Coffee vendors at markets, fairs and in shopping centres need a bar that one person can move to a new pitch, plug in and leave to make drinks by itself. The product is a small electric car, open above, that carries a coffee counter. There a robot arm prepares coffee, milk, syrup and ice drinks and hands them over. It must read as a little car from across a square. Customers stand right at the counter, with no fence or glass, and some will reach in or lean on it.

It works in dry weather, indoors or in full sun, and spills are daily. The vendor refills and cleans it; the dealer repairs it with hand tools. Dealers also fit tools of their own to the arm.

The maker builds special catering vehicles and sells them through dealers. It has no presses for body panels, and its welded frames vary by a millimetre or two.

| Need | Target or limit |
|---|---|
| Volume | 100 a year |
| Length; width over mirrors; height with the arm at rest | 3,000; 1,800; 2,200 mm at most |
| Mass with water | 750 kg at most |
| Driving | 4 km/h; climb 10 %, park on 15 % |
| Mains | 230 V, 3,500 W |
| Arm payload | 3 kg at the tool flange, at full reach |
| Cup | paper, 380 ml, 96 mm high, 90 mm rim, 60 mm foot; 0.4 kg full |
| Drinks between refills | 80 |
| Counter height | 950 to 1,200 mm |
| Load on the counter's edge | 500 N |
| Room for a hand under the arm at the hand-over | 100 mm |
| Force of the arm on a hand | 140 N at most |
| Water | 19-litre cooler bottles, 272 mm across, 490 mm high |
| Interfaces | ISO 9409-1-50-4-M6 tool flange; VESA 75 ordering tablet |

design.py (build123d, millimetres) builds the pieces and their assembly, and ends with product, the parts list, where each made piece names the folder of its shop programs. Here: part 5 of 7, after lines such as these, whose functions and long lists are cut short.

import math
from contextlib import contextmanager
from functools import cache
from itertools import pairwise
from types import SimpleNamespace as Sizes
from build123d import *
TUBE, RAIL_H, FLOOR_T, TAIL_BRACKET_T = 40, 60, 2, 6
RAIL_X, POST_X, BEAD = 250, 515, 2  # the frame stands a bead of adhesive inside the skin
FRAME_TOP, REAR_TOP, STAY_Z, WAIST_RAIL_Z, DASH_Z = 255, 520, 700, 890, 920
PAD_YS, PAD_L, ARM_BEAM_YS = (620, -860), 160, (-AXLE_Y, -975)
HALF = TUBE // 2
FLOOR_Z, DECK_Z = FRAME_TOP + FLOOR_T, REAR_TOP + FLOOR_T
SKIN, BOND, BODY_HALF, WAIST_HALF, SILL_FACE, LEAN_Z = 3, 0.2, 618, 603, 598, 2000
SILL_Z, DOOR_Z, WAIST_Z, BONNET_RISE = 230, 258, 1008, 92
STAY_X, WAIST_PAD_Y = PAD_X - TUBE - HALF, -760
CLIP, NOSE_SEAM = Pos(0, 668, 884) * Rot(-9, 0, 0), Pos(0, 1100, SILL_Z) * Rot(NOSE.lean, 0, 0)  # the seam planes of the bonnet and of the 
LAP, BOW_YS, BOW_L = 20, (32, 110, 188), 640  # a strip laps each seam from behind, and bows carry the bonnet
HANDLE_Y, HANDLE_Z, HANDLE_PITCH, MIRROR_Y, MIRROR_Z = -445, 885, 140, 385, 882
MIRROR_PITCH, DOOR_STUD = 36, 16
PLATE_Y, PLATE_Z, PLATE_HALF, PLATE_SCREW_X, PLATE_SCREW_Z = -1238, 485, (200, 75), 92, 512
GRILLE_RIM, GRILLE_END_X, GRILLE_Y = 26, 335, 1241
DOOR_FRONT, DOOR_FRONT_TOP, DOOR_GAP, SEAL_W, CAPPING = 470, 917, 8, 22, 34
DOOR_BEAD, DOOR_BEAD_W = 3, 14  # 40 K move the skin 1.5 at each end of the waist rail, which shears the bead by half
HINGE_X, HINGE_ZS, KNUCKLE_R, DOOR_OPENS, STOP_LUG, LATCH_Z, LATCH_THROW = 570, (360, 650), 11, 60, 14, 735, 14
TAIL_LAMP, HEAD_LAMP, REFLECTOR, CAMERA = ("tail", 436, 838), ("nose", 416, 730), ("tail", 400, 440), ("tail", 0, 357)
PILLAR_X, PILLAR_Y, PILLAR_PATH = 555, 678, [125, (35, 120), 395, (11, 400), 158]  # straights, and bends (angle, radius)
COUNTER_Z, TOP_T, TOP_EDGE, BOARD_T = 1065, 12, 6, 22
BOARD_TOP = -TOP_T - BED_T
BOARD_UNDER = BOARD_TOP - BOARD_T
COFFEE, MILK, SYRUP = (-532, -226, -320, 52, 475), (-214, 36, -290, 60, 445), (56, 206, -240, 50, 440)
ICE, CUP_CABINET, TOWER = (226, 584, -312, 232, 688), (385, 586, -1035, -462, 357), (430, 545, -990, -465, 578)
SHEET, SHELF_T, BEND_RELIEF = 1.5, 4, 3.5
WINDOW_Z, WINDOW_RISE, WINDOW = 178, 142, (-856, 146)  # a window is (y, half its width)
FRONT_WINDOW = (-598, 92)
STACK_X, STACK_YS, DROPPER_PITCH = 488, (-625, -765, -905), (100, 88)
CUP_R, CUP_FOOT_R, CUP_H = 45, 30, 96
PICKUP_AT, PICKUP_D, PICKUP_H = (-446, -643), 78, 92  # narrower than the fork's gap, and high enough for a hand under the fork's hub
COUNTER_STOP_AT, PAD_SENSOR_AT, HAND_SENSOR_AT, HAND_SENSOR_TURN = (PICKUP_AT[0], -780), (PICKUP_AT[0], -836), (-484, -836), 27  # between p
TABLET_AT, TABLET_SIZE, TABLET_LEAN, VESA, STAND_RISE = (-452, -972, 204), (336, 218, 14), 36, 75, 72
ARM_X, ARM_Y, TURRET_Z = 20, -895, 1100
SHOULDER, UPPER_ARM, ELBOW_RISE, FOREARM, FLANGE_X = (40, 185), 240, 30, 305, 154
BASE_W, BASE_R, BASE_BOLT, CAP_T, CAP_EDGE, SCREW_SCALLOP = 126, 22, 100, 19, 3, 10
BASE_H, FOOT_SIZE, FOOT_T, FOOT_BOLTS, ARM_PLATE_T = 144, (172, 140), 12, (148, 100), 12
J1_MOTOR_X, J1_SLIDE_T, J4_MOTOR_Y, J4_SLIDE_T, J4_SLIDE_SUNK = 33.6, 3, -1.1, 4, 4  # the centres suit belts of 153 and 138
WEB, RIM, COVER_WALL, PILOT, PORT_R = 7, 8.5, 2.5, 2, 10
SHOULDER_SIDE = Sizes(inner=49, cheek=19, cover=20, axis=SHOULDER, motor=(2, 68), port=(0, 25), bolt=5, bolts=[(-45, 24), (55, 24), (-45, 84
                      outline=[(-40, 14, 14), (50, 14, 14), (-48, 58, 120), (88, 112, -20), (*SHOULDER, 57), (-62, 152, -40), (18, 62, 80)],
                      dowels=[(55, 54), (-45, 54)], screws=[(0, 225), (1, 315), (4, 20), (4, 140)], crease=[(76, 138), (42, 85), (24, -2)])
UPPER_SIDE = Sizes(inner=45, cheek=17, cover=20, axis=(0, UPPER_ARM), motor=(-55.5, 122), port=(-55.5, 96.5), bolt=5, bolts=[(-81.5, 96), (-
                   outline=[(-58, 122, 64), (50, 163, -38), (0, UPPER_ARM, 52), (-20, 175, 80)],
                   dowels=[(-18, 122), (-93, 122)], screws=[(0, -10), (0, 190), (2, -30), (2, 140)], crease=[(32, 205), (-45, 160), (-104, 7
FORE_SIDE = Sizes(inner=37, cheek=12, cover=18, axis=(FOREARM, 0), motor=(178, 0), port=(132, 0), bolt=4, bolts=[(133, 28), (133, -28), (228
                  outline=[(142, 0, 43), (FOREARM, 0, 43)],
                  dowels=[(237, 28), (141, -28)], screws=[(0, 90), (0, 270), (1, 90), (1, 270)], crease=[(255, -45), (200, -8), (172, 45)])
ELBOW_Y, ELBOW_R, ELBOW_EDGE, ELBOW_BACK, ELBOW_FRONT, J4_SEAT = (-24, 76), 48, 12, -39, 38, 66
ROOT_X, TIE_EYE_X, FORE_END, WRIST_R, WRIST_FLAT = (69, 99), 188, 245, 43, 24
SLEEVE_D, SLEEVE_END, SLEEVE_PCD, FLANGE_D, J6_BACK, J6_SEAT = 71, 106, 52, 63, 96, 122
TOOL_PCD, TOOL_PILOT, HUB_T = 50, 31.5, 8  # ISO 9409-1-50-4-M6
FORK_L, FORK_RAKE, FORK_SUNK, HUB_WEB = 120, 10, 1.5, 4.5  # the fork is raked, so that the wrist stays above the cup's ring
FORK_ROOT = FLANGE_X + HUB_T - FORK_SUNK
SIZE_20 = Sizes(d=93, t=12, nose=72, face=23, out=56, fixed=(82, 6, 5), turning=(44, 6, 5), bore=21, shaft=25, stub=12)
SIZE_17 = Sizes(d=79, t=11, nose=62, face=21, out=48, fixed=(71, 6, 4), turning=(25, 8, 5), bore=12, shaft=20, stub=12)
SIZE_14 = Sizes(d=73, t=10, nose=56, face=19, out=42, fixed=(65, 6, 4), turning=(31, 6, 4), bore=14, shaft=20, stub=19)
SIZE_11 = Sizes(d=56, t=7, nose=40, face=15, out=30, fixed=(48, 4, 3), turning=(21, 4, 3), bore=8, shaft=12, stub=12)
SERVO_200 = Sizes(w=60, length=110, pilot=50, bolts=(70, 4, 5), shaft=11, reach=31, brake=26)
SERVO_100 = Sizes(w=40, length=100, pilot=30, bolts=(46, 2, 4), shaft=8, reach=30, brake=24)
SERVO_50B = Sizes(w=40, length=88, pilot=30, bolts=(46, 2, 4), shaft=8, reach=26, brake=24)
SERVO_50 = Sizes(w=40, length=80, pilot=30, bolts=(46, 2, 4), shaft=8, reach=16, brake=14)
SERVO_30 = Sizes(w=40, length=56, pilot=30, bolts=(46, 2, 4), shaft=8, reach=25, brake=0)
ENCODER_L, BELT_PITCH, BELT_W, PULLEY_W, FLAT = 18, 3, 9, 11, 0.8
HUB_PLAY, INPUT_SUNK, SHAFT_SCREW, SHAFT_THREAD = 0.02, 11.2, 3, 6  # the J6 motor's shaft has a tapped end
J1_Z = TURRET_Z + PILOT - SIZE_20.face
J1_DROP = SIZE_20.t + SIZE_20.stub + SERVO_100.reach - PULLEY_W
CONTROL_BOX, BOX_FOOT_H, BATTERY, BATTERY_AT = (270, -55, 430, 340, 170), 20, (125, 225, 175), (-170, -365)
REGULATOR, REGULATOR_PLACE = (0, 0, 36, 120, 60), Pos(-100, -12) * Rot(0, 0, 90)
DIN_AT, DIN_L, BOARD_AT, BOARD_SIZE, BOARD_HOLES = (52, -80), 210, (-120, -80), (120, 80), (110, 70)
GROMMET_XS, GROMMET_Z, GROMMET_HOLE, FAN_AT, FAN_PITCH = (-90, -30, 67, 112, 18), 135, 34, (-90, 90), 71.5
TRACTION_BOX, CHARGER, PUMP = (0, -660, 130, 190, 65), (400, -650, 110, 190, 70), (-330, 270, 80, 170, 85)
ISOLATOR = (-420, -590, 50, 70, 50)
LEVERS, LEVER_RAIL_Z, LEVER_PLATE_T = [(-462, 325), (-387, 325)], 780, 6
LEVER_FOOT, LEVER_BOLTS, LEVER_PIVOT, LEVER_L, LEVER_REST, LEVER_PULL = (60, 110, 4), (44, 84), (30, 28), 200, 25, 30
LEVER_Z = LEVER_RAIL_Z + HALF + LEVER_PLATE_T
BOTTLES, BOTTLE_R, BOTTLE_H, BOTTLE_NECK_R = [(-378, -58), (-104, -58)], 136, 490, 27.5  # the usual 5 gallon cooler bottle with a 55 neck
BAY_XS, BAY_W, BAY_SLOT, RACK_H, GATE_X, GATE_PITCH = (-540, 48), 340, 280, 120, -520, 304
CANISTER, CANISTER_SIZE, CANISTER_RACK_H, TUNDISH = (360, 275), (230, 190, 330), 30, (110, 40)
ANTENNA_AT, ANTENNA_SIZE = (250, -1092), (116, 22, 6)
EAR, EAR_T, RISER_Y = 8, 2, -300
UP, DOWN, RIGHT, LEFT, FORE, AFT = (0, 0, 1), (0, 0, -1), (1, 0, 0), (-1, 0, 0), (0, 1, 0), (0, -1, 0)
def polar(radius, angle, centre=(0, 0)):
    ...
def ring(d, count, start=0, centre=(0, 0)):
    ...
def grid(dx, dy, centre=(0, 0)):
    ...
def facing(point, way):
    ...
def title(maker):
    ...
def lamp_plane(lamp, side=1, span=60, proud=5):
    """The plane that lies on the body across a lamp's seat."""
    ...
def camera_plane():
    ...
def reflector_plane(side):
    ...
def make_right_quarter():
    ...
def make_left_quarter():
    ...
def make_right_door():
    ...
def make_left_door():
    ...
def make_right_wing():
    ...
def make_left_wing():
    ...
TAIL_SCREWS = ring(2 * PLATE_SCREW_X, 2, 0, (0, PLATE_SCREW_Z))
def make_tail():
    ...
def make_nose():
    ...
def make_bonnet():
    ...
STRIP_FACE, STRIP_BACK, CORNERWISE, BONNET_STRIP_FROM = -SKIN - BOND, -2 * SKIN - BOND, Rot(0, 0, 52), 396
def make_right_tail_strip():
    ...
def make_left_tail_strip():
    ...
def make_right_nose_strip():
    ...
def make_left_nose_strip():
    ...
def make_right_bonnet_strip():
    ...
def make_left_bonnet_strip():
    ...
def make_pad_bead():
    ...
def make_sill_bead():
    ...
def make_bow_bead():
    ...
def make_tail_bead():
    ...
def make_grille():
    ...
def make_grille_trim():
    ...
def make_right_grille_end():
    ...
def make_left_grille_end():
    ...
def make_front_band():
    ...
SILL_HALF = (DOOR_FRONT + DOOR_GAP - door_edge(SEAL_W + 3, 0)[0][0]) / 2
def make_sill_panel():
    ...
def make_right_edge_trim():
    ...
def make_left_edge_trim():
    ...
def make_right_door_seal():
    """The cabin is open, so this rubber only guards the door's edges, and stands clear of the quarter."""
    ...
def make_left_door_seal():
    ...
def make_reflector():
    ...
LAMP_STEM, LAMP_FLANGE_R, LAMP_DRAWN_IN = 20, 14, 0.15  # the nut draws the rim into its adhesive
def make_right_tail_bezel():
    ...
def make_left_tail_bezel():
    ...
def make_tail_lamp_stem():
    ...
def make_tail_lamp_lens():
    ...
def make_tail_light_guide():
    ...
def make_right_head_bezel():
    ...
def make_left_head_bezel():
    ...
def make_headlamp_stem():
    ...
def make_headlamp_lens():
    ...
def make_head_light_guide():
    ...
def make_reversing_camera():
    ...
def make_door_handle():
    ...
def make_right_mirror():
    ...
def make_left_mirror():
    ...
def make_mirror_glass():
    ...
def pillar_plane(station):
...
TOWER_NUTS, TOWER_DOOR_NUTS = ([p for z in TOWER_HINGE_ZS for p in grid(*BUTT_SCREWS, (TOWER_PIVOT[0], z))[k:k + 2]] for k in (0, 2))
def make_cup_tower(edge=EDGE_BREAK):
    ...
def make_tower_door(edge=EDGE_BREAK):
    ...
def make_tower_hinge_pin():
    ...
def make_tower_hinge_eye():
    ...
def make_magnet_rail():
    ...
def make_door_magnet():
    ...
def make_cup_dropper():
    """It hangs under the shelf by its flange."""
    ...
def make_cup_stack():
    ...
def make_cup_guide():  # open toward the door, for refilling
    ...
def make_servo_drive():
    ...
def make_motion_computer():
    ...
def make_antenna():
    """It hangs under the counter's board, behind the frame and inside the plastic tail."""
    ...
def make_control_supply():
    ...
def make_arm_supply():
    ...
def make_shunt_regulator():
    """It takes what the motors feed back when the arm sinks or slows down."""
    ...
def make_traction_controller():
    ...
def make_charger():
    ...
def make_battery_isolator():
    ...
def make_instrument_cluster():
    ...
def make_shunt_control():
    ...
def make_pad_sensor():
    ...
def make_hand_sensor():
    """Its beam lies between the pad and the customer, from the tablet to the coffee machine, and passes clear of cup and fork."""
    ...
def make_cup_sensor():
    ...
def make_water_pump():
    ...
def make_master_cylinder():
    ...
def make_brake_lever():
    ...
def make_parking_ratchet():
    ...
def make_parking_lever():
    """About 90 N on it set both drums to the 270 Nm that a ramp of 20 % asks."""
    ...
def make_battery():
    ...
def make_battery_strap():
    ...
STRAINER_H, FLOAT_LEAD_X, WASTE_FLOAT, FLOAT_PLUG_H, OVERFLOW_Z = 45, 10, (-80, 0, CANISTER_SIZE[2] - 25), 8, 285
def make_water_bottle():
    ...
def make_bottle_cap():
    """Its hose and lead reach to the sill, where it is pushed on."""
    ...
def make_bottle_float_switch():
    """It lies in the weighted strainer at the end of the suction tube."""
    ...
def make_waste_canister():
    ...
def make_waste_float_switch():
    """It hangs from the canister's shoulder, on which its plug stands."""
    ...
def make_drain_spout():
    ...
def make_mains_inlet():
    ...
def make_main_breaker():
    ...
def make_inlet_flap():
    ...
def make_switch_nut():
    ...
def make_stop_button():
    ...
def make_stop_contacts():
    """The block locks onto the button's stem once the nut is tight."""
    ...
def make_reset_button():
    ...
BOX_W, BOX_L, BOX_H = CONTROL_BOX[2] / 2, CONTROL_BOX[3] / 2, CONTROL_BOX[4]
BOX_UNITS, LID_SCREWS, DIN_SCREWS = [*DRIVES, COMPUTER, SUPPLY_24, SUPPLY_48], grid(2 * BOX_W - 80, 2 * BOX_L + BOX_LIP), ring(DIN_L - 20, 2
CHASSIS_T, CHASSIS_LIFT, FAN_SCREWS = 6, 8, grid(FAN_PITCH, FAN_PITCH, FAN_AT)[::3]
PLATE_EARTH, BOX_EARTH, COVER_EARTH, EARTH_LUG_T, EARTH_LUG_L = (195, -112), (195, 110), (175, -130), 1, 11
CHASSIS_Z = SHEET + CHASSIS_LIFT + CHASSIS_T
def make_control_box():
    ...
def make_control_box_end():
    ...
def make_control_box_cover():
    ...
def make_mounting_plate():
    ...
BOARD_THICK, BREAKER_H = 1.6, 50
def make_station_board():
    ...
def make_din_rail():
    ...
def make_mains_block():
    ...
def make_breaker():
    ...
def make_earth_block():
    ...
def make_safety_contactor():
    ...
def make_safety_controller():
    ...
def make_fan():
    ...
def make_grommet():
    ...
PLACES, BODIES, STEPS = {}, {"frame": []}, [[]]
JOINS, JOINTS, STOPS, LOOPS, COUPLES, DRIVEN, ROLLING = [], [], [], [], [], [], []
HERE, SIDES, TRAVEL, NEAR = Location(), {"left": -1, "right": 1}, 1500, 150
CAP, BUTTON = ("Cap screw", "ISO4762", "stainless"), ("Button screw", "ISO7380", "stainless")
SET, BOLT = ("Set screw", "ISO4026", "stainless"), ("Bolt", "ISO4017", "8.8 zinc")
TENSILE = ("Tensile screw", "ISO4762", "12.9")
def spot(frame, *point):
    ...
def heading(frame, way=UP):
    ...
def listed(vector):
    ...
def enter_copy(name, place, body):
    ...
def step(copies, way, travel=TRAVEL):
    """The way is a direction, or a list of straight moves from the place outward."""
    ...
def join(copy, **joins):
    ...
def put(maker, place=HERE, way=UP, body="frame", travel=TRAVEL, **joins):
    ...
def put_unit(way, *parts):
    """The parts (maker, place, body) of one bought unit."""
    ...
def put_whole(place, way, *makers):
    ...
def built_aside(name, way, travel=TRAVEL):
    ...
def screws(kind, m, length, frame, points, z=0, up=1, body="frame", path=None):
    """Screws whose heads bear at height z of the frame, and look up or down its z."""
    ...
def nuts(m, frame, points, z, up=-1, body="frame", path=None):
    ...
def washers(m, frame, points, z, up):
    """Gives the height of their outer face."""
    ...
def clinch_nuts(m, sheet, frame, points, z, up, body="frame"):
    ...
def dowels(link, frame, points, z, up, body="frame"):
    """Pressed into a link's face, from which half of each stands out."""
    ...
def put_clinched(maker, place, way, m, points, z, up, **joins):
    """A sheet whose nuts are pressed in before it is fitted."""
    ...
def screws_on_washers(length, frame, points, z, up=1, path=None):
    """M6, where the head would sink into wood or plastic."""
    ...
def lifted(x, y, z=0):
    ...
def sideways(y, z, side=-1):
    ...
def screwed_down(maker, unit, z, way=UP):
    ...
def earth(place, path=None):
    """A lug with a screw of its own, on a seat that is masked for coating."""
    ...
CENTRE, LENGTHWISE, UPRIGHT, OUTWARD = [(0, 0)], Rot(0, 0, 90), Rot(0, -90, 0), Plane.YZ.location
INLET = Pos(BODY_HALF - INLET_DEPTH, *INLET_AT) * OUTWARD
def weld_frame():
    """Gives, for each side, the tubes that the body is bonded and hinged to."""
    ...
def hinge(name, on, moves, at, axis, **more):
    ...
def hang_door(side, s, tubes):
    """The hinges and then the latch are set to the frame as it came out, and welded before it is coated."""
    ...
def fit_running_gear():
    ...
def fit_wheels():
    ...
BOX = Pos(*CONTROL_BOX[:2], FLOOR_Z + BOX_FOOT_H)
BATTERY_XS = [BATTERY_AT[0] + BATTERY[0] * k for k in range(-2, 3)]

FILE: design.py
MAIN_X, BREAKER_XS, CONTACTOR_X, SAFETY_X = DIN_AT[0] + 60, [DIN_AT[0] + 33 - 18 * k for k in range(3)], DIN_AT[0] - 35, DIN_AT[0] - 69
EARTH_X, DECK, PLATE = MAIN_X + 24, Pos(0, 0, DECK_Z), BOX * Pos(0, 0, CHASSIS_Z)
TOP, SHELF, DASH_STOP = Pos(0, 0, COUNTER_Z), Pos(0, 0, COUNTER_Z + CUP_CABINET[4]), Pos(*DASH_STOP_AT, DASH_Z + HALF + SHEET)
EARTHS = {"plate": PLATE * Pos(*PLATE_EARTH), "box": BOX * Plane((BOX_EARTH[0], SHEET - BOX_L, BOX_EARTH[1]), RIGHT, FORE).location,
          "cover": BOX * Plane((*COVER_EARTH, BOX_H), RIGHT, DOWN).location, "frame": DECK * Pos(*FRAME_EARTH), "cabinet": SHELF * Plane((*CABINET_EARTH, -SHELF_T), LEFT, DOWN).location}


def load_mounting_plate():
    put(make_mounting_plate, BOX * Pos(0, 0, CHASSIS_Z))
    for maker, unit in zip([*[make_servo_drive] * 6, make_motion_computer, make_control_supply, make_arm_supply], BOX_UNITS):
        put(maker, BOX * Pos(*unit[:2], CHASSIS_Z))
        screws(CAP, 4, 8, BOX, ears(unit), CHASSIS_Z + EAR_T)
    put(make_shunt_regulator, PLATE * REGULATOR_PLACE)
    screws(CAP, 4, 8, PLATE * REGULATOR_PLACE, ears(REGULATOR), EAR_T)
    rail = put(make_din_rail, BOX * Pos(*DIN_AT, CHASSIS_Z))
    screws(CAP, 4, 6, BOX, DIN_SCREWS, CHASSIS_Z + 1)
    earth(EARTHS["plate"])
    for maker, x in [(make_earth_block, EARTH_X), (make_mains_block, MAIN_X), *[(make_breaker, x) for x in BREAKER_XS], (make_safety_contactor, CONTACTOR_X), (make_safety_controller, SAFETY_X)]:
        put(maker, BOX * Pos(x, DIN_AT[1], CHASSIS_Z), clamp=rail)
    step([enter_copy("Board spacer", BOX * Pos(*p, CHASSIS_Z), "frame") for p in grid(*BOARD_HOLES, BOARD_AT)], UP)
    put(make_station_board, BOX * Pos(*BOARD_AT, CHASSIS_Z + CHASSIS_LIFT))
    screws(CAP, 3, 16, BOX, grid(*BOARD_HOLES, BOARD_AT), CHASSIS_Z + CHASSIS_LIFT + BOARD_THICK)


def stand_vessel(maker, at, way, *fittings):
    """Its fittings are (maker, place on the vessel)."""
    place = Pos(*at, FLOOR_Z)
    copies = put_unit(way, (maker, place, "frame"), *[(fitting, place * Pos(*p), "frame") for fitting, p in fittings])
    join(copies[0], rests="Floor pan-1")
    return copies


def fit_levers():
    for name, base, lever, at in zip(("brake lever", "parking lever"), (make_master_cylinder, make_parking_ratchet), (make_brake_lever, make_parking_lever), LEVERS):
        place = Pos(*at, LEVER_Z)
        pair = put_unit([(0, 0, 300), *lifted(0, -200)], (base, place, "frame"), (lever, place, name))
        hinge(name, "frame", name, spot(place, 0, *LEVER_PIVOT), LEFT, range=[0, LEVER_PULL], holds_by=pair if base is make_parking_ratchet else "hand")
        STOPS.extend({"joint": name, "at": end, "between": pair[::-1]} for end in (0, LEVER_PULL))
    screws(CAP, 6, 10, HERE, LEVER_SCREWS, LEVER_Z + LEVER_FOOT[2])
    put(make_grommet, facing((*LEVERS[1], FLOOR_Z), DOWN), sideways(0, 60), snap="Floor pan-1")


def fit_in_panel(maker, place, t, behind, ahead=None):
    """A part with an M22 stem and its nut, in a panel that is t thick; the nut and any contacts come from behind."""
    put(maker, place, ahead or heading(place))
    put(make_switch_nut, place * Pos(0, 0, -t), behind)
    if maker is make_stop_button:
        put(make_stop_contacts, place, behind)


def fit_services():
    step([enter_copy("Box foot", BOX * Pos(*p, -BOX_FOOT_H), "frame") for p in BOX_SCREWS], UP)
    with built_aside("control box", [(0, 0, TUBE), *lifted(0, -40)]):
        box, wall = put(make_control_box, BOX), BOX * Plane.XZ.location
        clinch_nuts(4, box, BOX, LID_SCREWS, BOX_H - SHEET, -1)
        clinch_nuts(4, box, wall, FAN_SCREWS, SHEET - BOX_L, 1)
        clinch_nuts(4, box, wall, [BOX_EARTH], BOX_L, 1)
        for s in SIDES.values():
            put(make_control_box_end, BOX * Pos(s * (BOX_W + SHEET / 2), 0, 0) * OUTWARD, (s, 0, 0), weld=box)
        step([enter_copy("Plate spacer", BOX * Pos(*p, SHEET), "frame") for p in BOX_SCREWS], UP)
        with built_aside("mounting plate", UP):
            load_mounting_plate()
        earth(EARTHS["box"], lifted(0, 40))
        for x in GROMMET_XS:
            put(make_grommet, BOX * facing((x, -BOX_L, GROMMET_Z), FORE), AFT, snap=box)
        fan = BOX * Pos(FAN_AT[0], BOX_L, FAN_AT[1]) * Rot(-90, 0, 90)
        put(make_fan, fan, FORE)
        screws(CAP, 4, 30, wall, FAN_SCREWS, -BOX_L - 25, -1)
    screws(CAP, 4, 40, BOX, BOX_SCREWS, CHASSIS_Z)
    with built_aside("control box cover", [(0, 0, BOX_H), *lifted(0, -50)]):
        clinch_nuts(4, put(make_control_box_cover, BOX), BOX, [COVER_EARTH], BOX_H + SHEET, 1)
        earth(EARTHS["cover"])
    screws(CAP, 4, 6, BOX, LID_SCREWS, BOX_H + SHEET, path=[(0, 0, TUBE), *lifted(0, -20)])
    for x in BATTERY_XS:
        put(make_battery, Pos(x, BATTERY_AT[1], FLOOR_Z), rests="Floor pan-1")
    strap = Pos(*BATTERY_AT, FLOOR_Z)
    put(make_battery_strap, strap, sideways(0, 220))
    screws(BOLT, 8, 20, strap, STRAP_BOLTS, SHELF_T, path=sideways(0, 220))
    nuts(8, strap, STRAP_BOLTS, washers(8, strap, STRAP_BOLTS, -FLOOR_T, -1))
    fit_levers()
    screwed_down(make_water_pump, PUMP, FLOOR_Z, sideways(0, 50))
    for at in BOTTLES:  # the first pair goes in before the counter; later ones slide in at the left door
        bottle, _, weight = stand_vessel(make_water_bottle, at, lifted(60, 0) if at == BOTTLES[0] else UP, (make_bottle_cap, (0, 0, BOTTLE_H)), (make_bottle_float_switch, (0, 0, 2)))
        join(weight, rests=bottle)
    put(make_bottle_gate, Pos(*GATE_AT, FLOOR_Z + RACK_H) * OUTWARD, sideways(0, RACK_H + 25), rests="Bottle rack-1")
    for at in SPOUTS:
        fit_in_panel(make_drain_spout, Pos(*at, SPOUT_Z), SHELF_T, sideways(0, -60, 1), sideways(0, 90, 1))
    stand_vessel(make_waste_canister, CANISTER, sideways(0, CANISTER_RACK_H + 10, 1), (make_waste_float_switch, WASTE_FLOAT))
    put(make_grommet, facing((*DECK_CABLES, DECK_Z), DOWN), [(0, 0, 30), (0, -TRAVEL, 0)], snap="Rear deck-1")
    screwed_down(make_traction_controller, TRACTION_BOX, DECK_Z)
    screwed_down(make_charger, CHARGER, DECK_Z)
    screwed_down(make_battery_isolator, ISOLATOR, DECK_Z)
    put(make_grommet, facing((*CLUSTER_PORT, DASH_Z + HALF + SHEET), DOWN), snap="Dashboard-1")
    screwed_down(make_instrument_cluster, CLUSTER, DASH_Z + HALF + SHEET)
    screwed_down(make_shunt_control, SHUNT_CONTROL, DASH_Z + HALF + SHEET)
    earth(EARTHS["frame"])


def fit_lamps(lamp, panel, bezels, *makers):
    for s, bezel in zip(SIDES.values(), bezels):
        frame = lamp_plane(lamp, s).location
        join(put_whole(frame * Pos(0, 0, -LAMP_DRAWN_IN), heading(frame), bezel, *makers), glue=panel)
        nuts(10, frame, CENTRE, washers(10, frame, CENTRE, -SKIN, -1))


def lay_bead(maker, place, on, body="frame"):
    copy = enter_copy(title(maker), place, body)
    STEPS[-1].append({"put": [copy], "in_place": "poured"})
    join(copy, glue=on)
    return copy


def side_bead(maker, face, y, z, on, thick=BEAD, body="frame"):
    """Behind the skin whose outside is at x = face."""
    s = math.copysign(1, face)
    return lay_bead(maker, Plane((face - s * (SKIN + thick), y, z), FORE, (s, 0, 0)).location, on, body)

def fit_body(tubes):
    """The panels are set in a jig on beads of polyurethane, which take up the frame's scatter, and bonded to each other over strips."""
    panels = {-1: (make_left_wing, make_left_quarter, make_left_door, make_left_door_seal, make_left_mirror, make_left_edge_trim),
              1: (make_right_wing, make_right_quarter, make_right_door, make_right_door_seal, make_right_mirror, make_right_edge_trim)}
    for side, s in SIDES.items():
        (wing, quarter, door, seal, mirror_housing, _), t, out, body = panels[s], tubes[s], (s, 0, 0), f"{side} door"
        sill = side_bead(make_sill_bead, s * SILL_FACE, 0, SILL_Z + 11, t.sill)
        front, rear = (side_bead(make_pad_bead, s * BODY_HALF, y, STAY_Z, on) for y, on in zip(PAD_YS, t.pads))
        waist = [side_bead(make_pad_bead, s * WAIST_HALF, WAIST_PAD_Y + way * PAD_L / 2, WAIST_RAIL_Z, t.waist) for way in (-1, 1)]
        t.wing = put(wing, HERE, out, glue=[front, sill])
        t.quarter = put(quarter, HERE, out, glue=[rear, sill, *waist])
        t.nose_strip = put(make_right_nose_strip if s > 0 else make_left_nose_strip, NOSE_SEAM, [(-s * 50, 0, 0), (0, TRAVEL, 0)], glue=t.wing)
        t.tail_strip = put(make_right_tail_strip if s > 0 else make_left_tail_strip, HERE, [(-s * 25, 0, 0), (0, -TRAVEL, 0)], glue=t.quarter)
        put(make_sill_panel, Plane((s * (SILL_FACE - SKIN), DOOR_FRONT + DOOR_GAP - SILL_HALF, SILL_Z), (0, s, 0), out).location, out, glue=sill)
        beads = [side_bead(make_door_bottom_bead, s * SILL_FACE, middle(*DOOR_STILE_YS), DOOR_RAIL_ZS[0], t.door[0], DOOR_BEAD, body),
                 side_bead(make_door_waist_bead, s * BODY_HALF, DOOR_RAIL_END + DOOR_WAIST_L / 2, LATCH_Z, t.door[1], DOOR_BEAD, body)]
        with built_aside(f"{body} skin", out):
            put(seal, HERE, out, body, glue=put(door, HERE, out, body, glue=beads))
        handle, foot = (Plane((s * WAIST_HALF, *at), AFT, out).location for at in ((HANDLE_Y, HANDLE_Z), (MIRROR_Y, MIRROR_Z)))
        put(make_door_handle, handle, out, body)
        with built_aside(f"{side} mirror", out):
            housing = put(mirror_housing, Pos(foot.position), out, body)
            put(make_mirror_glass, Pos(foot.position) * Pos(0, -11, 0) * Rot(0, 0, 90 - 90 * s), AFT, body, glue=housing)
        for frame, pitch in ((handle, HANDLE_PITCH), (foot, MIRROR_PITCH)):
            nuts(5, frame, ring(pitch, 2), -SKIN - SHELF_T, -1, body, [(-s * 25, 0, 0), *sideways(-frame.position.Y / 2, 118, s)])
    put_whole(INLET, RIGHT, make_mains_inlet, make_main_breaker)
    screws(CAP, 5, 10, INLET, INLET_SCREWS, 5)
    put(make_inlet_flap, INLET, RIGHT)
    stay = lay_bead(make_tail_bead, HERE, "Tail stay-1")
    with built_aside("tail", AFT):
        tail = put(make_tail, HERE, AFT, glue=[stay, *(copy for t in tubes.values() for copy in (t.quarter, t.tail_strip))])
        fit_lamps(TAIL_LAMP, tail, (make_left_tail_bezel, make_right_tail_bezel), make_tail_lamp_stem, make_tail_lamp_lens, make_tail_light_guide)
        camera = camera_plane().location
        put(make_reversing_camera, camera, heading(camera))
        nuts(10, camera, CENTRE, -SKIN)
        for s in SIDES.values():
            put(make_reflector, reflector_plane(s).location, AFT, glue=tail)
    step([enter_copy("Panel spacer", Plane.XZ.location * Pos(*p, -PLATE_Y - SKIN), "frame") for p in TAIL_SCREWS], AFT)
    screws_on_washers(12, Plane.XZ.location, TAIL_SCREWS, -PLATE_Y)
    glass = pillar_plane(4).location
    with built_aside("windscreen", lifted(*listed(heading(glass) * 22))):
        join(put_whole(HERE, heading(glass), make_windscreen_surround, make_windscreen), glue=[t.pillar for t in tubes.values()])
        pivot = glass * Pos(*WIPER_AT, GLASS[0])
        motor, spindle = put_unit(-heading(glass), (make_wiper_motor, pivot, "frame"), (make_wiper_spindle, pivot, "wiper"))
        put(make_wiper_nut, pivot, heading(glass))
        put(make_wiper, pivot, heading(glass), "wiper", press=spindle)
    put(make_header_capping, pillar_plane(10).location, pillar_plane(10).z_dir, glue="Windscreen header-1")
    hinge("wiper", "frame", "wiper", pivot.position, -heading(glass), range=[0, WIPER_SWEEP], holds_by=[motor, spindle])
    foot = [lay_bead(make_pad_bead, Plane((0, GRILLE_Y - SKIN - BEAD, FRAME_TOP + z), RIGHT, FORE).location, "Nose bracket-1") for z in (30, 64)]
    bows = [lay_bead(make_bow_bead, CLIP * Pos(0, y, BOW_TOP), f"Bonnet bow-{k}") for k, y in enumerate(BOW_YS, 1)]
    wings = [t.wing for t in tubes.values()]
    corners = ((make_left_bonnet_strip, CORNERWISE.inverse()), (make_right_bonnet_strip, CORNERWISE))
    laps = [put(maker, CLIP * Pos(s * BOND / 2, BOND / 2) * turn, lifted(-s * 8, -30), glue=t.wing) for (maker, turn), (s, t) in zip(corners, tubes.items())]
    with built_aside("nose", heading(CLIP, (0, 1, 0.2)).normalized()):
        nose = put(make_nose, NOSE_SEAM, FORE, glue=[*foot, *laps, *wings, *(t.nose_strip for t in tubes.values())])
        put(make_bonnet, CLIP, glue=[nose, *laps, *wings, *bows])
        put(make_front_band, Pos(0, -BOND / 2, 0), FORE, glue=nose)
        grille = put(make_grille, HERE, FORE, glue=nose)
        for maker in (make_grille_trim, make_left_grille_end, make_right_grille_end):
            put(maker, HERE, FORE, glue=grille)
        fit_lamps(HEAD_LAMP, nose, (make_left_head_bezel, make_right_head_bezel), make_headlamp_stem, make_headlamp_lens, make_head_light_guide)
    for s, t in tubes.items():
        put(panels[s][-1], HERE, (s, 0, 0), glue=[t.wing, t.quarter])


BASE, TURRET = Pos(ARM_X, ARM_Y, J1_Z), Plane((ARM_X, ARM_Y, TURRET_Z), LEFT, FORE).location
UPPER = TURRET * Pos(*SHOULDER)
ELBOW = UPPER * Pos(0, UPPER_ARM)
FORE_LINK = ELBOW * Pos(0, ELBOW_RISE)
WRIST = FORE_LINK * Pos(FOREARM, 0) * Rot(0, 0, -90)
TOOL = WRIST * OUTWARD


def axis_of(name, on, moves, size, gear, servo, motor, ratio, span, rated, peak, speed, belt_set=None):
    return Sizes(name=name, on=on, moves=moves, size=size, gear=gear, servo=servo, motor=motor, ratio=ratio, span=span, rated=rated, peak=peak, speed=speed, belt_set=belt_set)


GEAR_20, GEAR_11 = (make_circular_spline_20, make_flexspline_20, make_wave_generator_20), (make_circular_spline_11, make_flexspline_11, make_wave_generator_11)
GEAR_17, GEAR_14 = (make_circular_spline_17, make_flexspline_17, make_wave_generator_17), (make_circular_spline_14, make_flexspline_14, make_wave_generator_14)
PARTS_100 = (make_rotor_100, make_stator_100, make_brake_100, make_encoder_100)
# Torques are the lesser of the reducer's limit and what the motor gives through belt and reducer, at 65 to 70 % efficiency.
# With 3 kg at full reach J2 holds 55 Nm, and 71 while it speeds up; its reducer bears 64 on average and 107 at a start, and its motor gives 78.
# A full cup asks 38 Nm of J2 and 2.1 of J5. J6 needs no brake: the cup hangs under its axis
J1 = axis_of("J1", "frame", "turret", SIZE_20, GEAR_20, SERVO_100, PARTS_100, 100, [-170, 170], 40, 107, 90, (make_motor_pulley_8, make_input_pulley_25, make_j1_belt))
J2 = axis_of("J2", "turret", "upper arm", SIZE_20, GEAR_20, SERVO_200, (make_rotor_200, make_stator_200, make_brake_200, make_encoder_200), 100, [-125, 75], 52, 107, 90,
             (make_motor_pulley_11, make_input_pulley_25, make_j2_belt))
J3 = axis_of("J3", "upper arm", "elbow", SIZE_17, GEAR_17, SERVO_100, PARTS_100, 100, [-66, 134], 31, 70, 90, (make_motor_pulley_8, make_input_pulley_20, make_j3_belt))
J4 = axis_of("J4", "elbow", "forearm", SIZE_14, GEAR_14, SERVO_50, (make_rotor_50, make_stator_50, make_brake_50, make_encoder_50), 80, [-170, 170], 7.8, 23, 150,
             (make_motor_pulley_8, make_input_pulley_20, make_j4_belt))
J5 = axis_of("J5", "forearm", "wrist", SIZE_11, GEAR_11, SERVO_50B, (make_rotor_50b, make_stator_50b, make_brake_50b, make_encoder_50b), 80, [-20, 200], 6, 9.9, 150,
             (make_motor_pulley_8, make_input_pulley_12, make_j5_belt))
J6 = axis_of("J6", "wrist", "flange", SIZE_11, GEAR_11, SERVO_30, (make_rotor_30, make_stator_30, make_encoder_30), 80, [-360, 360], 4.5, 9.9, 180)


def fit_motor(j, frame):
    turning = f"{j.name} rotor"
    j.rotor, j.stator, *_ = put_unit(-heading(frame), (j.motor[0], frame, turning), *[(maker, frame, j.on) for maker in j.motor[1:]])
    hinge(turning, j.on, turning, frame.position, heading(frame))
    DRIVEN.append({"joint": j.name, "by": [j.stator, j.rotor], "rated": j.rated, "peak": j.peak, "speed": j.speed, "brake": bool(j.servo.brake)})
    j.socket = frame * Pos(0, 0, -j.servo.length)


def fit_pulley(maker, place, way, body, shaft):
    copy = put(maker, place, way, body, NEAR)
    screws(SET, 3, 3, place * OUTWARD, [(0, PULLEY_W / 2)], shaft / 2 - FLAT + 3, 1, body)
    return copy


def fit_belted_motor(j, frame, wall, length, kind=CAP):
    """In a cheek, the screws stay loose until the belt is on and the motor is drawn out."""
    fit_motor(j, frame)
    screws(kind, j.servo.bolts[2], length, frame, motor_bolts(j.servo), wall, 1, j.on)
    j.driver = fit_pulley(j.belt_set[0], frame * Pos(0, 0, j.servo.reach - PULLEY_W), heading(frame), f"{j.name} rotor", j.servo.shaft)


def fit_reducer(j, frame, way, sense, clock=0):
    """The joint turns about sense times the reducer's z."""
    turning = f"{j.name} input" if j.belt_set else f"{j.name} rotor"
    casing = frame * Rot(0, 0, clock)
    _, j.output, j.input = put_unit(heading(frame) * way, (j.gear[0], casing, j.on), (j.gear[1], casing, j.moves), (j.gear[2], frame, turning))
    hinge(j.name, j.on, j.moves, frame.position, heading(frame) * sense, range=j.span)
    COUPLES.append({"follows": turning, "drive": j.name, "ratio": -j.ratio * sense, "between": [j.input, j.output], "unit": True})


def fit_input_pulley(j, frame):
    j.driven = fit_pulley(j.belt_set[1], frame * Pos(0, 0, -j.size.t - j.size.stub), -heading(frame), f"{j.name} input", j.size.shaft)
    hinge(f"{j.name} input", j.on, f"{j.name} input", frame.position, heading(frame))


def fit_belt(j, place):
    copy = enter_copy(title(j.belt_set[2]), place, j.on)
    STEPS[-1].append({"put": [copy], "in_place": "wound"})  # an endless belt: with the motor pushed in, it is hooked over the small pulley and slid onto the open end of the large one
    COUPLES.append({"follows": f"{j.name} rotor", "drive": f"{j.name} input", "between": [j.driver, j.driven], "belt": copy})


def build_base():
    """The J1 drive is built on the cap, and its belt is tensioned there, before it is lowered into the housing."""
    foot, slide = BASE * Pos(0, 0, -BASE_H - FOOT_T), BASE * Pos(J1_MOTOR_X, 0, -J1_DROP)
    with built_aside("arm base", UP):
        housing = put(make_base_housing, BASE)
        dowels(housing, BASE, BASE_DOWELS, 0, 1)
        dowels(housing, BASE, BASE_DOWELS, -BASE_H, -1)
        with built_aside("J1 drive", UP):
            put(make_base_cap, BASE)
            fit_reducer(J1, BASE, -1, 1)
            screws(CAP, 5, 16, BASE, fixed_bolts(SIZE_20), 5 - SIZE_20.t, -1)
            fit_input_pulley(J1, BASE)
            step([enter_copy("Slide pillar", BASE * Pos(*p, J1_SLIDE_T - J1_DROP), "frame") for p in J1_PILLARS], DOWN)
            with built_aside("J1 motor", DOWN):
                put(make_j1_motor_slide, slide)
                fit_belted_motor(J1, slide * Rot(0, 0, 180), J1_SLIDE_T, 12)
            fit_belt(J1, BASE * Pos(0, 0, -SIZE_20.t - SIZE_20.stub))
            screws(CAP, 5, 55, BASE, J1_PILLARS, -J1_DROP, -1)
        screws(CAP, 5, 20, BASE, BASE_BOLTS, CAP_T - 8)
        put(make_base_foot, foot, DOWN)
        screws(CAP, 5, 16, foot, BASE_BOLTS, 6, -1)
        for maker, at in zip((make_arm_connector, make_feedback_connector), BASE_SOCKETS):
            put(maker, foot * Pos(*at), DOWN)
        screws(CAP, 4, 12, foot, socket_screws(*BASE_SOCKETS), -3, -1)
    screws(CAP, 8, 25, foot, grid(*FOOT_BOLTS), FOOT_T)


def fit_belt_side(j, frame, side, maker, link):
    gear, m = frame * Pos(*side.axis, side.inner + WEB) * Rot(180, 0, 0), j.size.fixed[2]
    dowels(link, frame, side.dowels, side.inner, 1, j.on)
    put(maker, frame * Pos(0, 0, side.inner), FORE, j.on, NEAR)
    screws(CAP, side.bolt, 16, frame, side.bolts, side.inner + WEB, 1, j.on)
    fit_belted_motor(j, frame * Pos(*side.motor, side.inner), WEB, 16)
    fit_reducer(j, gear, -1, -1)
    screws(CAP, m, 14 if m > 3 else 10, gear, fixed_bolts(j.size), m - j.size.t, -1, j.on)
    fit_input_pulley(j, gear)
    fit_belt(j, frame * Pos(0, 0, side.inner + j.servo.reach - PULLEY_W))


def fit_on_output(j, frame, side, maker, length, web=OUTPUT_WEB):
    link = put(maker, frame, AFT, j.moves)
    screws(TENSILE, j.size.turning[2], length, frame, output_bolts(j.size), output_face(side, j.size) - web, -1, j.moves)
    return link


def fit_cable_side(j, frame, side, maker, link, next_link):
    race, pin = frame * Pos(*side.axis, 1 - side.inner), frame * Pos(*side.axis, -side.inner - WEB)
    outer, inner = put_unit(AFT, (make_bearing_outer_ring, race, j.moves), (make_bearing_inner_ring, race, j.on))
    join(outer, press=next_link)
    dowels(link, frame, side.dowels, -side.inner, -1, j.on)
    put(maker, frame * Pos(0, 0, -side.inner), AFT, j.on)
    screws(CAP, side.bolt, 16, frame, side.bolts, -side.inner - WEB, -1, j.on)
    put(make_trunnion_liner, pin * Pos(0, 0, -3) * Rot(180, 0, 0), AFT, j.on, glue=put(make_trunnion, pin, AFT, j.on, press=inner))
    screws(CAP, 3, 10, pin, trunnion_bolts(), -3, -1, j.on)


def build_arm():
    put(make_j1_cable_tube, BASE * Pos(0, 0, SIZE_20.face), UP, "turret", glue=J1.output)
    turret, lid = put(make_turret, TURRET, UP, "turret"), TURRET * Plane.ZX.offset(TURRET_TOP).location
    screws(TENSILE, 5, 16, Pos(ARM_X, ARM_Y, TURRET_Z), output_bolts(SIZE_20), TURRET_FLOOR, 1, "turret")
    put(make_turret_lid, lid, UP, "turret")
    screws(BUTTON, 3, 8, lid, grid(*TURRET_LID_PITCH, TURRET_LID_AT), SHEET, 1, "turret")
    fit_belt_side(J2, TURRET, SHOULDER_SIDE, make_shoulder_belt_cheek, turret)
    belt_half = fit_on_output(J2, UPPER, SHOULDER_SIDE, make_upper_arm_belt_half, 14)
    dowels(belt_half, UPPER, UPPER_DOWELS, 0, -1, "upper arm")
    cable_half = put(make_upper_arm_cable_half, UPPER, AFT, "upper arm")
    screws(CAP, 5, 40, UPPER, UPPER_TIES, -30, -1, "upper arm")
    fit_cable_side(J2, TURRET, SHOULDER_SIDE, make_shoulder_cable_cheek, turret, cable_half)
    fit_belt_side(J3, UPPER, UPPER_SIDE, make_upper_belt_cheek, belt_half)
    elbow = fit_on_output(J3, ELBOW, UPPER_SIDE, make_elbow, 12, ELBOW_WEB)
    fit_cable_side(J3, UPPER, UPPER_SIDE, make_upper_cable_cheek, cable_half, elbow)

    # The J4 drive is built on the nose, and its belt is tensioned there, before it goes into the elbow
    front, roll = ELBOW * Pos(ELBOW_FRONT, 0, 0) * OUTWARD, FORE_LINK * OUTWARD
    gear, slide = roll * Pos(0, 0, J4_SEAT + SIZE_14.t) * Rot(0, 0, 180), front * Pos(J4_MOTOR_Y, 0, J4_SLIDE_SUNK)
    dowels(elbow, front, ELBOW_DOWELS, 0, 1, "elbow")
    with built_aside("J4 drive", LEFT):
        put(make_elbow_nose, front, LEFT, "elbow")
        with built_aside("J4 reducer", LEFT):
            fit_reducer(J4, gear, 1, 1)
            fit_input_pulley(J4, gear)
        screws(CAP, 4, 16, gear, fixed_bolts(SIZE_14), 0, 1, "elbow")
        with built_aside("J4 motor", RIGHT):
            put(make_j4_motor_slide, slide, RIGHT, "elbow")
            fit_belted_motor(J4, slide, J4_SLIDE_T, 12, BUTTON)  # low heads, which the belt clears
        fit_belt(J4, front * Pos(0, 0, J4_SLIDE_SUNK + SERVO_50.reach - PULLEY_W))
        screws(BUTTON, 4, 12, slide, J4_SLIDE_SCREWS, 0, -1, "elbow")
    screws(CAP, 4, 30, front, ELBOW_BOLTS, NOSE_L - 6, 1, "elbow")
    put(make_j4_cable_tube, gear * Pos(0, 0, SIZE_14.face), LEFT, "forearm", glue=J4.output)
    put(make_forearm_root, roll, LEFT, "forearm")
    forearm = put(make_forearm, FORE_LINK, LEFT, "forearm")
    screws(TENSILE, 4, 18, roll, output_bolts(SIZE_14), ROOT_X[1] + WEB, 1, "forearm")
    put(make_tie_eye, FORE_LINK * Pos(TIE_EYE_X, -WRIST_R) * Rot(90, 0, 0), DOWN, "forearm", NEAR)
    fit_belt_side(J5, FORE_LINK, FORE_SIDE, make_forearm_belt_cheek, forearm)
    barrel = fit_on_output(J5, WRIST, FORE_SIDE, make_wrist_barrel, 12)
    fit_cable_side(J5, FORE_LINK, FORE_SIDE, make_forearm_cable_cheek, forearm, barrel)

    put(make_wrist_sleeve, TOOL, DOWN, "wrist", NEAR)
    screws(CAP, 4, 12, TOOL, SLEEVE_BOLTS, WRIST_FLAT + 5, 1, "wrist")
    with built_aside("J6 drive", DOWN, NEAR):
        put(make_j6_housing, TOOL, DOWN, "wrist")
        fit_motor(J6, TOOL * Pos(0, 0, J6_BACK))
        screws(CAP, 4, 25, TOOL, motor_bolts(SERVO_30), J6_SEAT - 8, 1, "wrist")
        fit_reducer(J6, TOOL * Pos(0, 0, J6_SEAT + SIZE_11.t), 1, 1, 45)
        screws(CAP, 3, 12, TOOL, ring(*SIZE_11.fixed[:2]), J6_SEAT + SIZE_11.t, 1, "wrist")
        # The wave generator slides onto the shaft, whose flat drives it; its screw goes in through the hollow output, with thread-locker
        screws(CAP, SHAFT_SCREW, 16, TOOL, CENTRE, J6_FACE - INPUT_SUNK, 1, "J6 rotor")
    for plane in SLEEVE_SCREWS:
        screws(BUTTON, 3, 10, TOOL * plane.location, CENTRE, SLEEVE_D / 2, 1, "wrist")
    flange = put(make_tool_flange, TOOL, DOWN, "flange", NEAR)
    screws(TENSILE, 3, 10, TOOL, ring(*SIZE_11.turning[:2], 45), FLANGE_X - 6, 1, "flange")
    put(make_dowel_6, TOOL * Pos(*TOOL_DOWEL, FLANGE_X - 10), DOWN, "flange", NEAR, press=flange)
    root = TOOL * Pos(0, 0, FLANGE_X) * FORK_SEAT.location
    with built_aside("cup fork", DOWN, NEAR):
        put(make_fork_hub, TOOL * Pos(0, 0, FLANGE_X), DOWN, "flange")
        put(make_cup_fork, WRIST * Pos(FORK_ROOT, 0, 0) * Rot(0, 0, -FORK_RAKE) * Pos(FORK_L, 0, 0) * Rot(90, 0, 0), heading(root), "flange")
        screws(CAP, 4, 14, root, FORK_SCREWS, -HUB_WEB, -1, "flange")
    for at in TOOL_BOLTS:  # each comes in from the side, past the fork's stem
        screws(BUTTON, 6, 20, TOOL, [at], FLANGE_X + HUB_T, 1, "flange", [(0, 0, -25), listed(heading(TOOL, (*at, 0)).normalized() * NEAR)])
    for body, frame, side, covers in (("turret", TURRET, SHOULDER_SIDE, (make_shoulder_belt_cover, make_shoulder_cable_cover)),
                                      ("upper arm", UPPER, UPPER_SIDE, (make_upper_belt_cover, make_upper_cable_cover)),
                                      ("forearm", FORE_LINK, FORE_SIDE, (make_forearm_belt_cover, make_forearm_cable_cover))):
        for way, maker in zip((1, -1), covers):
            put(maker, frame * Pos(0, 0, way * (side.inner + side.cheek)), (0, way, 0), body, NEAR)
            screws(CAP, 3, 12, frame, rim_screws(side), way * (side.inner + side.cheek + 7), way, body)


def lay_counter():
    """The top lies on an elastic adhesive. The light plate, the appliances, the tablet's stand and the cabinets are sealed to it with silicone against spills."""
    with built_aside("counter board", UP):
        board = put(make_counter_board, TOP)
        for p in COUNTER_BOLTS:
            put(make_tee_nut, TOP * Pos(*p, TEE_NUT_Z), press=board)
        put(make_underlight, TOP, DOWN, glue=board)
        put(make_antenna, TOP * Pos(*ANTENNA_AT, BOARD_UNDER), DOWN, glue=board)
    for s in SIDES.values():
        screws(BOLT, 6, 55, HERE, [p for p in COUNTER_BOLTS if p[0] * s > 0], POST_TOP, -1, path=sideways(0, -60, s))
    top = put(make_counter_top, TOP, glue=lay_bead(make_counter_bed, TOP, board))
    step([enter_copy(title(make_counter_sleeve), TOP * Pos(*p, BOARD_TOP), "frame") for p in counter_screws()], UP)
    put(make_edge_light, TOP, glue=top)
    for turn in (0, 180):
        put(make_light_plate, TOP * Pos(ARM_X, ARM_Y, -LIGHT_PLATE_T) * Rot(0, 0, turn), glue=top)
    put(make_pickup_pad, TOP * Pos(*PICKUP_AT), glue=top)


def from_below(points, side=-1):
    screws_on_washers(50, TOP, points, BOARD_UNDER, -1, sideways(0, -100, side))


def fit_appliances():
    put_whole(TOP, UP, make_coffee_machine, make_coffee_splash_plate, make_water_gauge, make_coffee_screen, make_bean_hopper, make_coffee_spout, make_spout_lamp, make_water_filter, make_drip_tray, make_drip_grid)
    put_whole(TOP, UP, make_milk_cooler, make_milk_cooler_door, make_milk_cooler_window)
    put(make_syrup_dispenser, TOP)
    side, end = TOP * OUTWARD, TOP * Plane.XZ.offset(-ICE[3]).location
    with built_aside("ice cabinet", UP):
        face = put_clinched(make_ice_cabinet_face, TOP, UP, 6, ICE_FACE_FEET, SHEET, 1)
        clinch_nuts(4, face, side, ICE_FACE_NUTS, ICE[1] - SHEET, -1)
        back = put_clinched(make_ice_cabinet_back, TOP, UP, 6, ICE_BACK_FEET, SHEET, 1, weld=face)
        clinch_nuts(4, back, side, ICE_BACK_NUTS, ICE[1] - SHEET, -1)
        clinch_nuts(4, back, side, ICE_LID_LEFT, ICE[0] + SHEET, 1)
        clinch_nuts(4, back, end, ICE_LID_BACK, SHEET, 1)
    put(make_ice_maker, TOP)
    from_below([*(p for box in (COFFEE, MILK, SYRUP, ICE_MAKER) for p in feet(box)), *ICE_FACE_FEET, *ICE_BACK_FEET])
    put(make_ice_cabinet_side, side * Pos(0, 0, ICE[1]), RIGHT)
    screws(BUTTON, 4, 8, side, ICE_SIDE_SCREWS, ICE[1] + SHEET)
    put(make_ice_cabinet_lid, TOP)
    screws(BUTTON, 4, 8, side, ICE_LID_LEFT, ICE[0] - SHEET, -1)
    screws(BUTTON, 4, 8, end, ICE_LID_BACK, -SHEET, -1)

def fit_cup_store():
    back, pivot, post = TOP * Pos(CUP_CABINET[1] - SHEET, 0, 0) * OUTWARD, SHELF * Pos(*TOWER_PIVOT), TOP * SENSOR_POST
    rear = SHELF * Plane.XZ.offset(-TOWER[2]).location
    catch, by_the_window = SHELF * Pos(TOWER[1] - SHEET - MAGNET[1], TOWER[3] - SHEET - HALF / 2, TOWER[4] / 2), sideways(0, -150)
    with built_aside("cup cabinet", UP):
        floor = put_clinched(make_cup_cabinet_floor, TOP, UP, 6, CABINET_SCREWS, SHELF_T, 1)
        put(make_sensor_post, post, weld=floor)
        face = put(make_cup_cabinet_face, TOP, weld=floor)
        shelf = put(make_cup_cabinet_shelf, SHELF, weld=[face, put(make_cup_cabinet_back, back, RIGHT, weld=[face, floor])])
        with built_aside("cup tower", UP):
            tower = put(make_cup_tower, SHELF, weld=shelf)
            clinch_nuts(4, tower, rear, TOWER_NUTS, -SHEET, -1)
            for y in STACK_YS:
                put(make_cup_guide, SHELF * Plane((TOWER[0] + SHEET + CUP_GUIDE[1], y, CUP_GUIDE[2] / 2 + 4), FORE, LEFT).location, RIGHT, weld=tower)
            rail = put(make_magnet_rail, catch * Pos(-HALF / 2, 0, 0) * UPRIGHT, RIGHT, weld=tower)
        # The rest goes in after the weldment is coated
        for way in (-1, 1):
            put(make_door_magnet, catch * Pos(0, 0, way * MAGNET_PITCH / 2) * OUTWARD, RIGHT, glue=rail)
        earth(EARTHS["cabinet"], by_the_window)
        put(make_cup_sensor, post * Pos(*SENSOR[:2]), sideways(60, 0))
        screws(CAP, 4, 6, post, ears(SENSOR), EAR_T, path=sideways(60, 0))
        droppers = {}
        for y in STACK_YS:
            under = SHELF * Pos(STACK_X, y, -SHELF_T)
            droppers[put(make_cup_dropper, under, by_the_window)] = under
            screws(CAP, 4, 8, under, DROPPER_SCREWS, -4, -1, path=by_the_window)
        for maker, (y, z) in ((make_stop_button, STOP_AT), (make_reset_button, RESET_AT)):
            fit_in_panel(maker, back * Pos(y, z, SHEET), SHEET, [(-60, 0, 0), *sideways(FRONT_WINDOW[0] - y, WINDOW_Z - z)])
        for dropper, under in droppers.items():
            put(make_cup_stack, under * Pos(0, 0, -CUP_LEDGE), sideways(0, CUP_H + CUP_LEDGE + 10, 1), rests=dropper)
        with built_aside("tower door", RIGHT):
            door = put(make_tower_door, SHELF, RIGHT, "tower door")
            clinch_nuts(4, door, rear, TOWER_DOOR_NUTS, -SHEET, -1, "tower door")
        for z in TOWER_HINGE_ZS:
            pin, eye = put_unit(AFT, (make_tower_hinge_pin, pivot * Pos(0, 0, z), "frame"), (make_tower_hinge_eye, pivot * Pos(0, 0, z), "tower door"))
        screws(BUTTON, 4, 8, rear, TOWER_NUTS, BUTT_WEB)
        screws(BUTTON, 4, 8, rear, TOWER_DOOR_NUTS, BUTT_WEB, 1, "tower door")
    from_below(CABINET_SCREWS, 1)
    hinge("tower door", "frame", "tower door", spot(pivot, 0, 0, TOWER[4] / 2), DOWN, range=[0, TOWER_OPENS])
    STOPS.extend([{"joint": "tower door", "at": 0, "between": [door, tower]}, {"joint": "tower door", "at": TOWER_OPENS, "between": [eye, pin]}])


def fit_sales_side():
    with built_aside("tablet", UP):
        put_clinched(make_tablet_stand, TOP, UP, 6, STAND_SCREWS, SHELF_T, 1)
        for maker, at, turn in ((make_stop_button, COUNTER_STOP_AT, 0), (make_pad_sensor, PAD_SENSOR_AT, 0), (make_hand_sensor, HAND_SENSOR_AT, HAND_SENSOR_TURN)):
            fit_in_panel(maker, TOP * Pos(*at, SHELF_T) * Rot(0, 0, turn), SHELF_T, DOWN)
        put_whole(TOP * TABLET.location, TABLET.z_dir, make_tablet, make_tablet_screen)
        screws(BUTTON, 4, 10, TOP * TABLET.location, grid(VESA, VESA), -SHELF_T, -1)
    from_below(STAND_SCREWS)
    cup = put(make_cup, TOP * Pos(*PICKUP_AT, PICKUP_H - 2), rests="Pickup pad-1")
    put(make_cup_lid, TOP * Pos(*PICKUP_AT, PICKUP_H - 2 + CUP_H), press=cup)  # the customer snaps it over the rim


def build():
    tubes, header = weld_frame(), pillar_plane(10).location
    for side, s in SIDES.items():
        hang_door(side, s, tubes[s])
    for s, t in tubes.items():
        put(make_pillar_light, Pos(s * (PILLAR_X - 6), 0, 0), [(-s * 60, 0, 0), *lifted(0, -600, 200)], glue=t.pillar)
        put(make_pillar_cap, header * Pos(-s * PILLAR_X, 0, 0) * Rot(-90, 0, 0), heading(header, FORE), press=t.pillar)
    put(make_header_light, header, lifted(0, -80), glue="Windscreen header-1")
    fit_running_gear()
    fit_wheels()
    fit_services()
    build_base()
    lay_counter()
    build_arm()
    fit_appliances()
    fit_cup_store()
    fit_sales_side()
    fit_in_panel(make_stop_button, DASH_STOP, SHEET, [(0, 0, -125), *sideways(10, 0)], [(0, 0, 160), *sideways(-200, 0)])
    fit_body(tubes)


def stance(station, short=0):
    """The arm's angles with the fork level and its ring at a station (x, y, height over the counter, bearing), or so far short of it."""
    *ring_at, bearing = station
    level, (ahead, down) = Vector(*polar(1, bearing)), polar(1, FORK_RAKE)
    along = level * ahead + Vector(DOWN) * down
    wrist = spot(TOP, *ring_at) - level * (FORK_L + short) - along * FORK_ROOT - TURRET.position
    reach, rise, fore = math.hypot(wrist.X, wrist.Y) - SHOULDER[0], wrist.Z - SHOULDER[1], math.hypot(FOREARM, ELBOW_RISE)
    span, swing = math.hypot(reach, rise), math.degrees(math.atan2(-wrist.Y, -wrist.X))
    shoulder = math.degrees(math.atan2(rise, reach) + math.acos((UPPER_ARM**2 + span**2 - fore**2) / (2 * UPPER_ARM * span))) - 90
    elbow = math.degrees(math.acos((UPPER_ARM**2 + fore**2 - span**2) / (2 * UPPER_ARM * fore)) - math.atan2(ELBOW_RISE, FOREARM)) - 90
    forearm = Rot(0, 0, swing) * TURRET * Rot(0, 0, shoulder + elbow)
    x, y, z = heading(forearm.inverse(), along)
    roll, bend = math.degrees(math.atan2(z, y)), math.degrees(math.acos(x))
    _, y, z = heading((forearm * Rot(roll, 0, 0) * Rot(0, 0, bend)).inverse())
    return {f"J{k}": round(angle, 1) for k, angle in enumerate((swing, shoulder, elbow, roll, bend + 90, math.degrees(math.atan2(z, y)) + 180), 1)}


def visit(station, short):
    """Into a station, a wait while it fills the cup, and out again."""
    return [(stance(station, short), 0.7), (stance(station), 0.5), (stance(station), 0.3), (stance(station, short), 0.5)]


def show():
    catch, fill, release, over = 196, 215, PICKUP_H + 40, PICKUP_H + 130
    way_in = [stance((x, y, catch, bearing)) for x, y, bearing in ((320, -550, 30), (275, -690, 0), (290, -760, -30), (370, -810, -30), (STACK_X, STACK_YS[2], -30))]
    ice, syrup, coffee = (*ICE_CHUTE, fill, 72), (middle(*SYRUP[:2]), SYRUP[2] - 55, fill, 90), (COFFEE_X, COFFEE[2] - 60, fill, 120)
    home, pickup, beside = dict.fromkeys(way_in[0], 0), (*PICKUP_AT, release, 141), stance((*PICKUP_AT, over, 133), 80)
    moves = [({"roll": 300, "steering": 90}, 0.8), ({"roll": 500, "steering": 0}, 0.6), ({"J1": -45, "J6": 90}, 0.6), (stance(ice, 210), 0.9), *[(pose, 0.25) for pose in way_in + way_in[::-1]],
             *visit(ice, 210), *visit(syrup, 100), *visit(coffee, 160), (stance((*PICKUP_AT, over, 141)), 0.6)]
    moves += [(beside, 0.3), (stance(pickup, 80), 0.4), *[(stance(pickup, short), 0.1) for short in (50, 20, 0, 20, 50, 80)], (beside, 0.4), (stance(coffee, 160), 0.5), ({**home, "J1": -45, "J6": 90}, 1), (home, 0.6)]
    return [{"move": move, "seconds": seconds} for move, seconds in moves]


# ======== Cables and hoses. A corner is a point on the frame, or (body, point)

LOOM_Z, DUCT_Z, DECK_RUN_Z = 950, 156, 650
POWER, SIGNAL, HOSE, EARTH = "black rubber", "grey plastic", "white plastic", "#9ab82c plastic"
BOWDEN, BRAKE_HOSE = "steel", "black rubber"


def lead(d, finish, *corners):
    """A cable along straight runs, with a bend of 3.3 diameters' radius at each corner."""
    bodies, points = zip(*[(c[0], Vector(c[1])) if isinstance(c, tuple) and isinstance(c[0], str) else ("frame", Vector(c)) for c in corners])
    ways = [(b - a).normalized() for a, b in pairwise(points)]
    through = []
    for body, point, a, b in zip(bodies, points, [ways[0], *ways], [*ways, ways[-1]]):
        reach = 3.3 * d * math.tan(math.radians(a.get_angle(b)) / 2)
        through += [[body, listed(p), listed(way)] for p, way in ([(point - a * reach, a), (point + b * reach, b)] if reach > 1 else [(point, a)])]
    return {"d": d, "finish": finish, "through": through}


def socket(unit, k, count, frame):
    x, y, _, length, height = unit
    return spot(frame, x, y + length * ((k + 0.5) / count - 0.5), height - 5)


def above(point, z):
    return Vector(point.X, point.Y, z)


def jumper(d, finish, a, b, z):
    return lead(d, finish, a, above(a, z), above(b, z), b)


BOARD_OUTPUTS, BOARD_INPUTS = ["dropper 1", "dropper 2", "dropper 3", "pump", "edge light", "white lights", "fan"], ["cup", "pad", "waste", "bottle 1", "bottle 2"]
TERMINALS = {name: (-42 + 14 * (k % 7), 32 * (1 if k > 6 else -1)) for k, name in enumerate([*BOARD_OUTPUTS, "supply", "bus", *BOARD_INPUTS])}


def terminal(name):
    return spot(PLATE * Pos(*BOARD_AT), *TERMINALS[name], CHASSIS_LIFT + BOARD_THICK)


def clamp_of(x, end):
    return spot(PLATE, x, DIN_AT[1] + 32 * end, BREAKER_H)


def lug(name, off=0):
    return spot(EARTHS[name], -EARTH_LUG_L, 0, EARTH_LUG_T + off)


def out_of_box(start, grommet, lay, z, d=3):
    """From a terminal through a grommet, at its place in the bundle, and up to height z."""
    gate = spot(BOX, GROMMET_XS[grommet] + lay[0], -BOX_L, GROMMET_Z + lay[1])
    riser = Vector(gate.X, RISER_Y + lay[1], gate.Z)
    inside = [above(start, gate.Z)] if abs(start.X - gate.X) < 0.1 else [above(start, max(gate.Z, start.Z + 24)), gate + Vector(0, 8 + 3 * d)]
    return [start, *inside, riser, above(riser, z)]


def beside(corners, offset):
    """The corners of a lead that keeps this offset from the middle of a bundle."""
    ways, line = [(b - a).normalized() for (_, a), (_, b) in pairwise(corners)], []
    for (body, point), a, b in zip(corners, [ways[0], *ways], [*ways, ways[-1]]):
        offset = offset - a * (offset.dot(a + b) / a.dot(a + b))
        line.append((body, point + offset))
    return line


# In the arm each axis has a motor lead and a screened encoder lead of ETFE wires in a braided sleeve. The phases are 0.75 mm2 for J2, 0.5 for J1 and J3
# and 0.25 for the wrist; brakes 0.25, encoders 0.14. They are threaded with bare crimped contacts, which then snap into their plugs, and fill a third of the J1 and J4 tubes
MOTOR_LEADS, ENCODER_LEAD, LAY_TURN = (4, 4.5, 4, 3.2, 3.2, 3.2), 3, 240
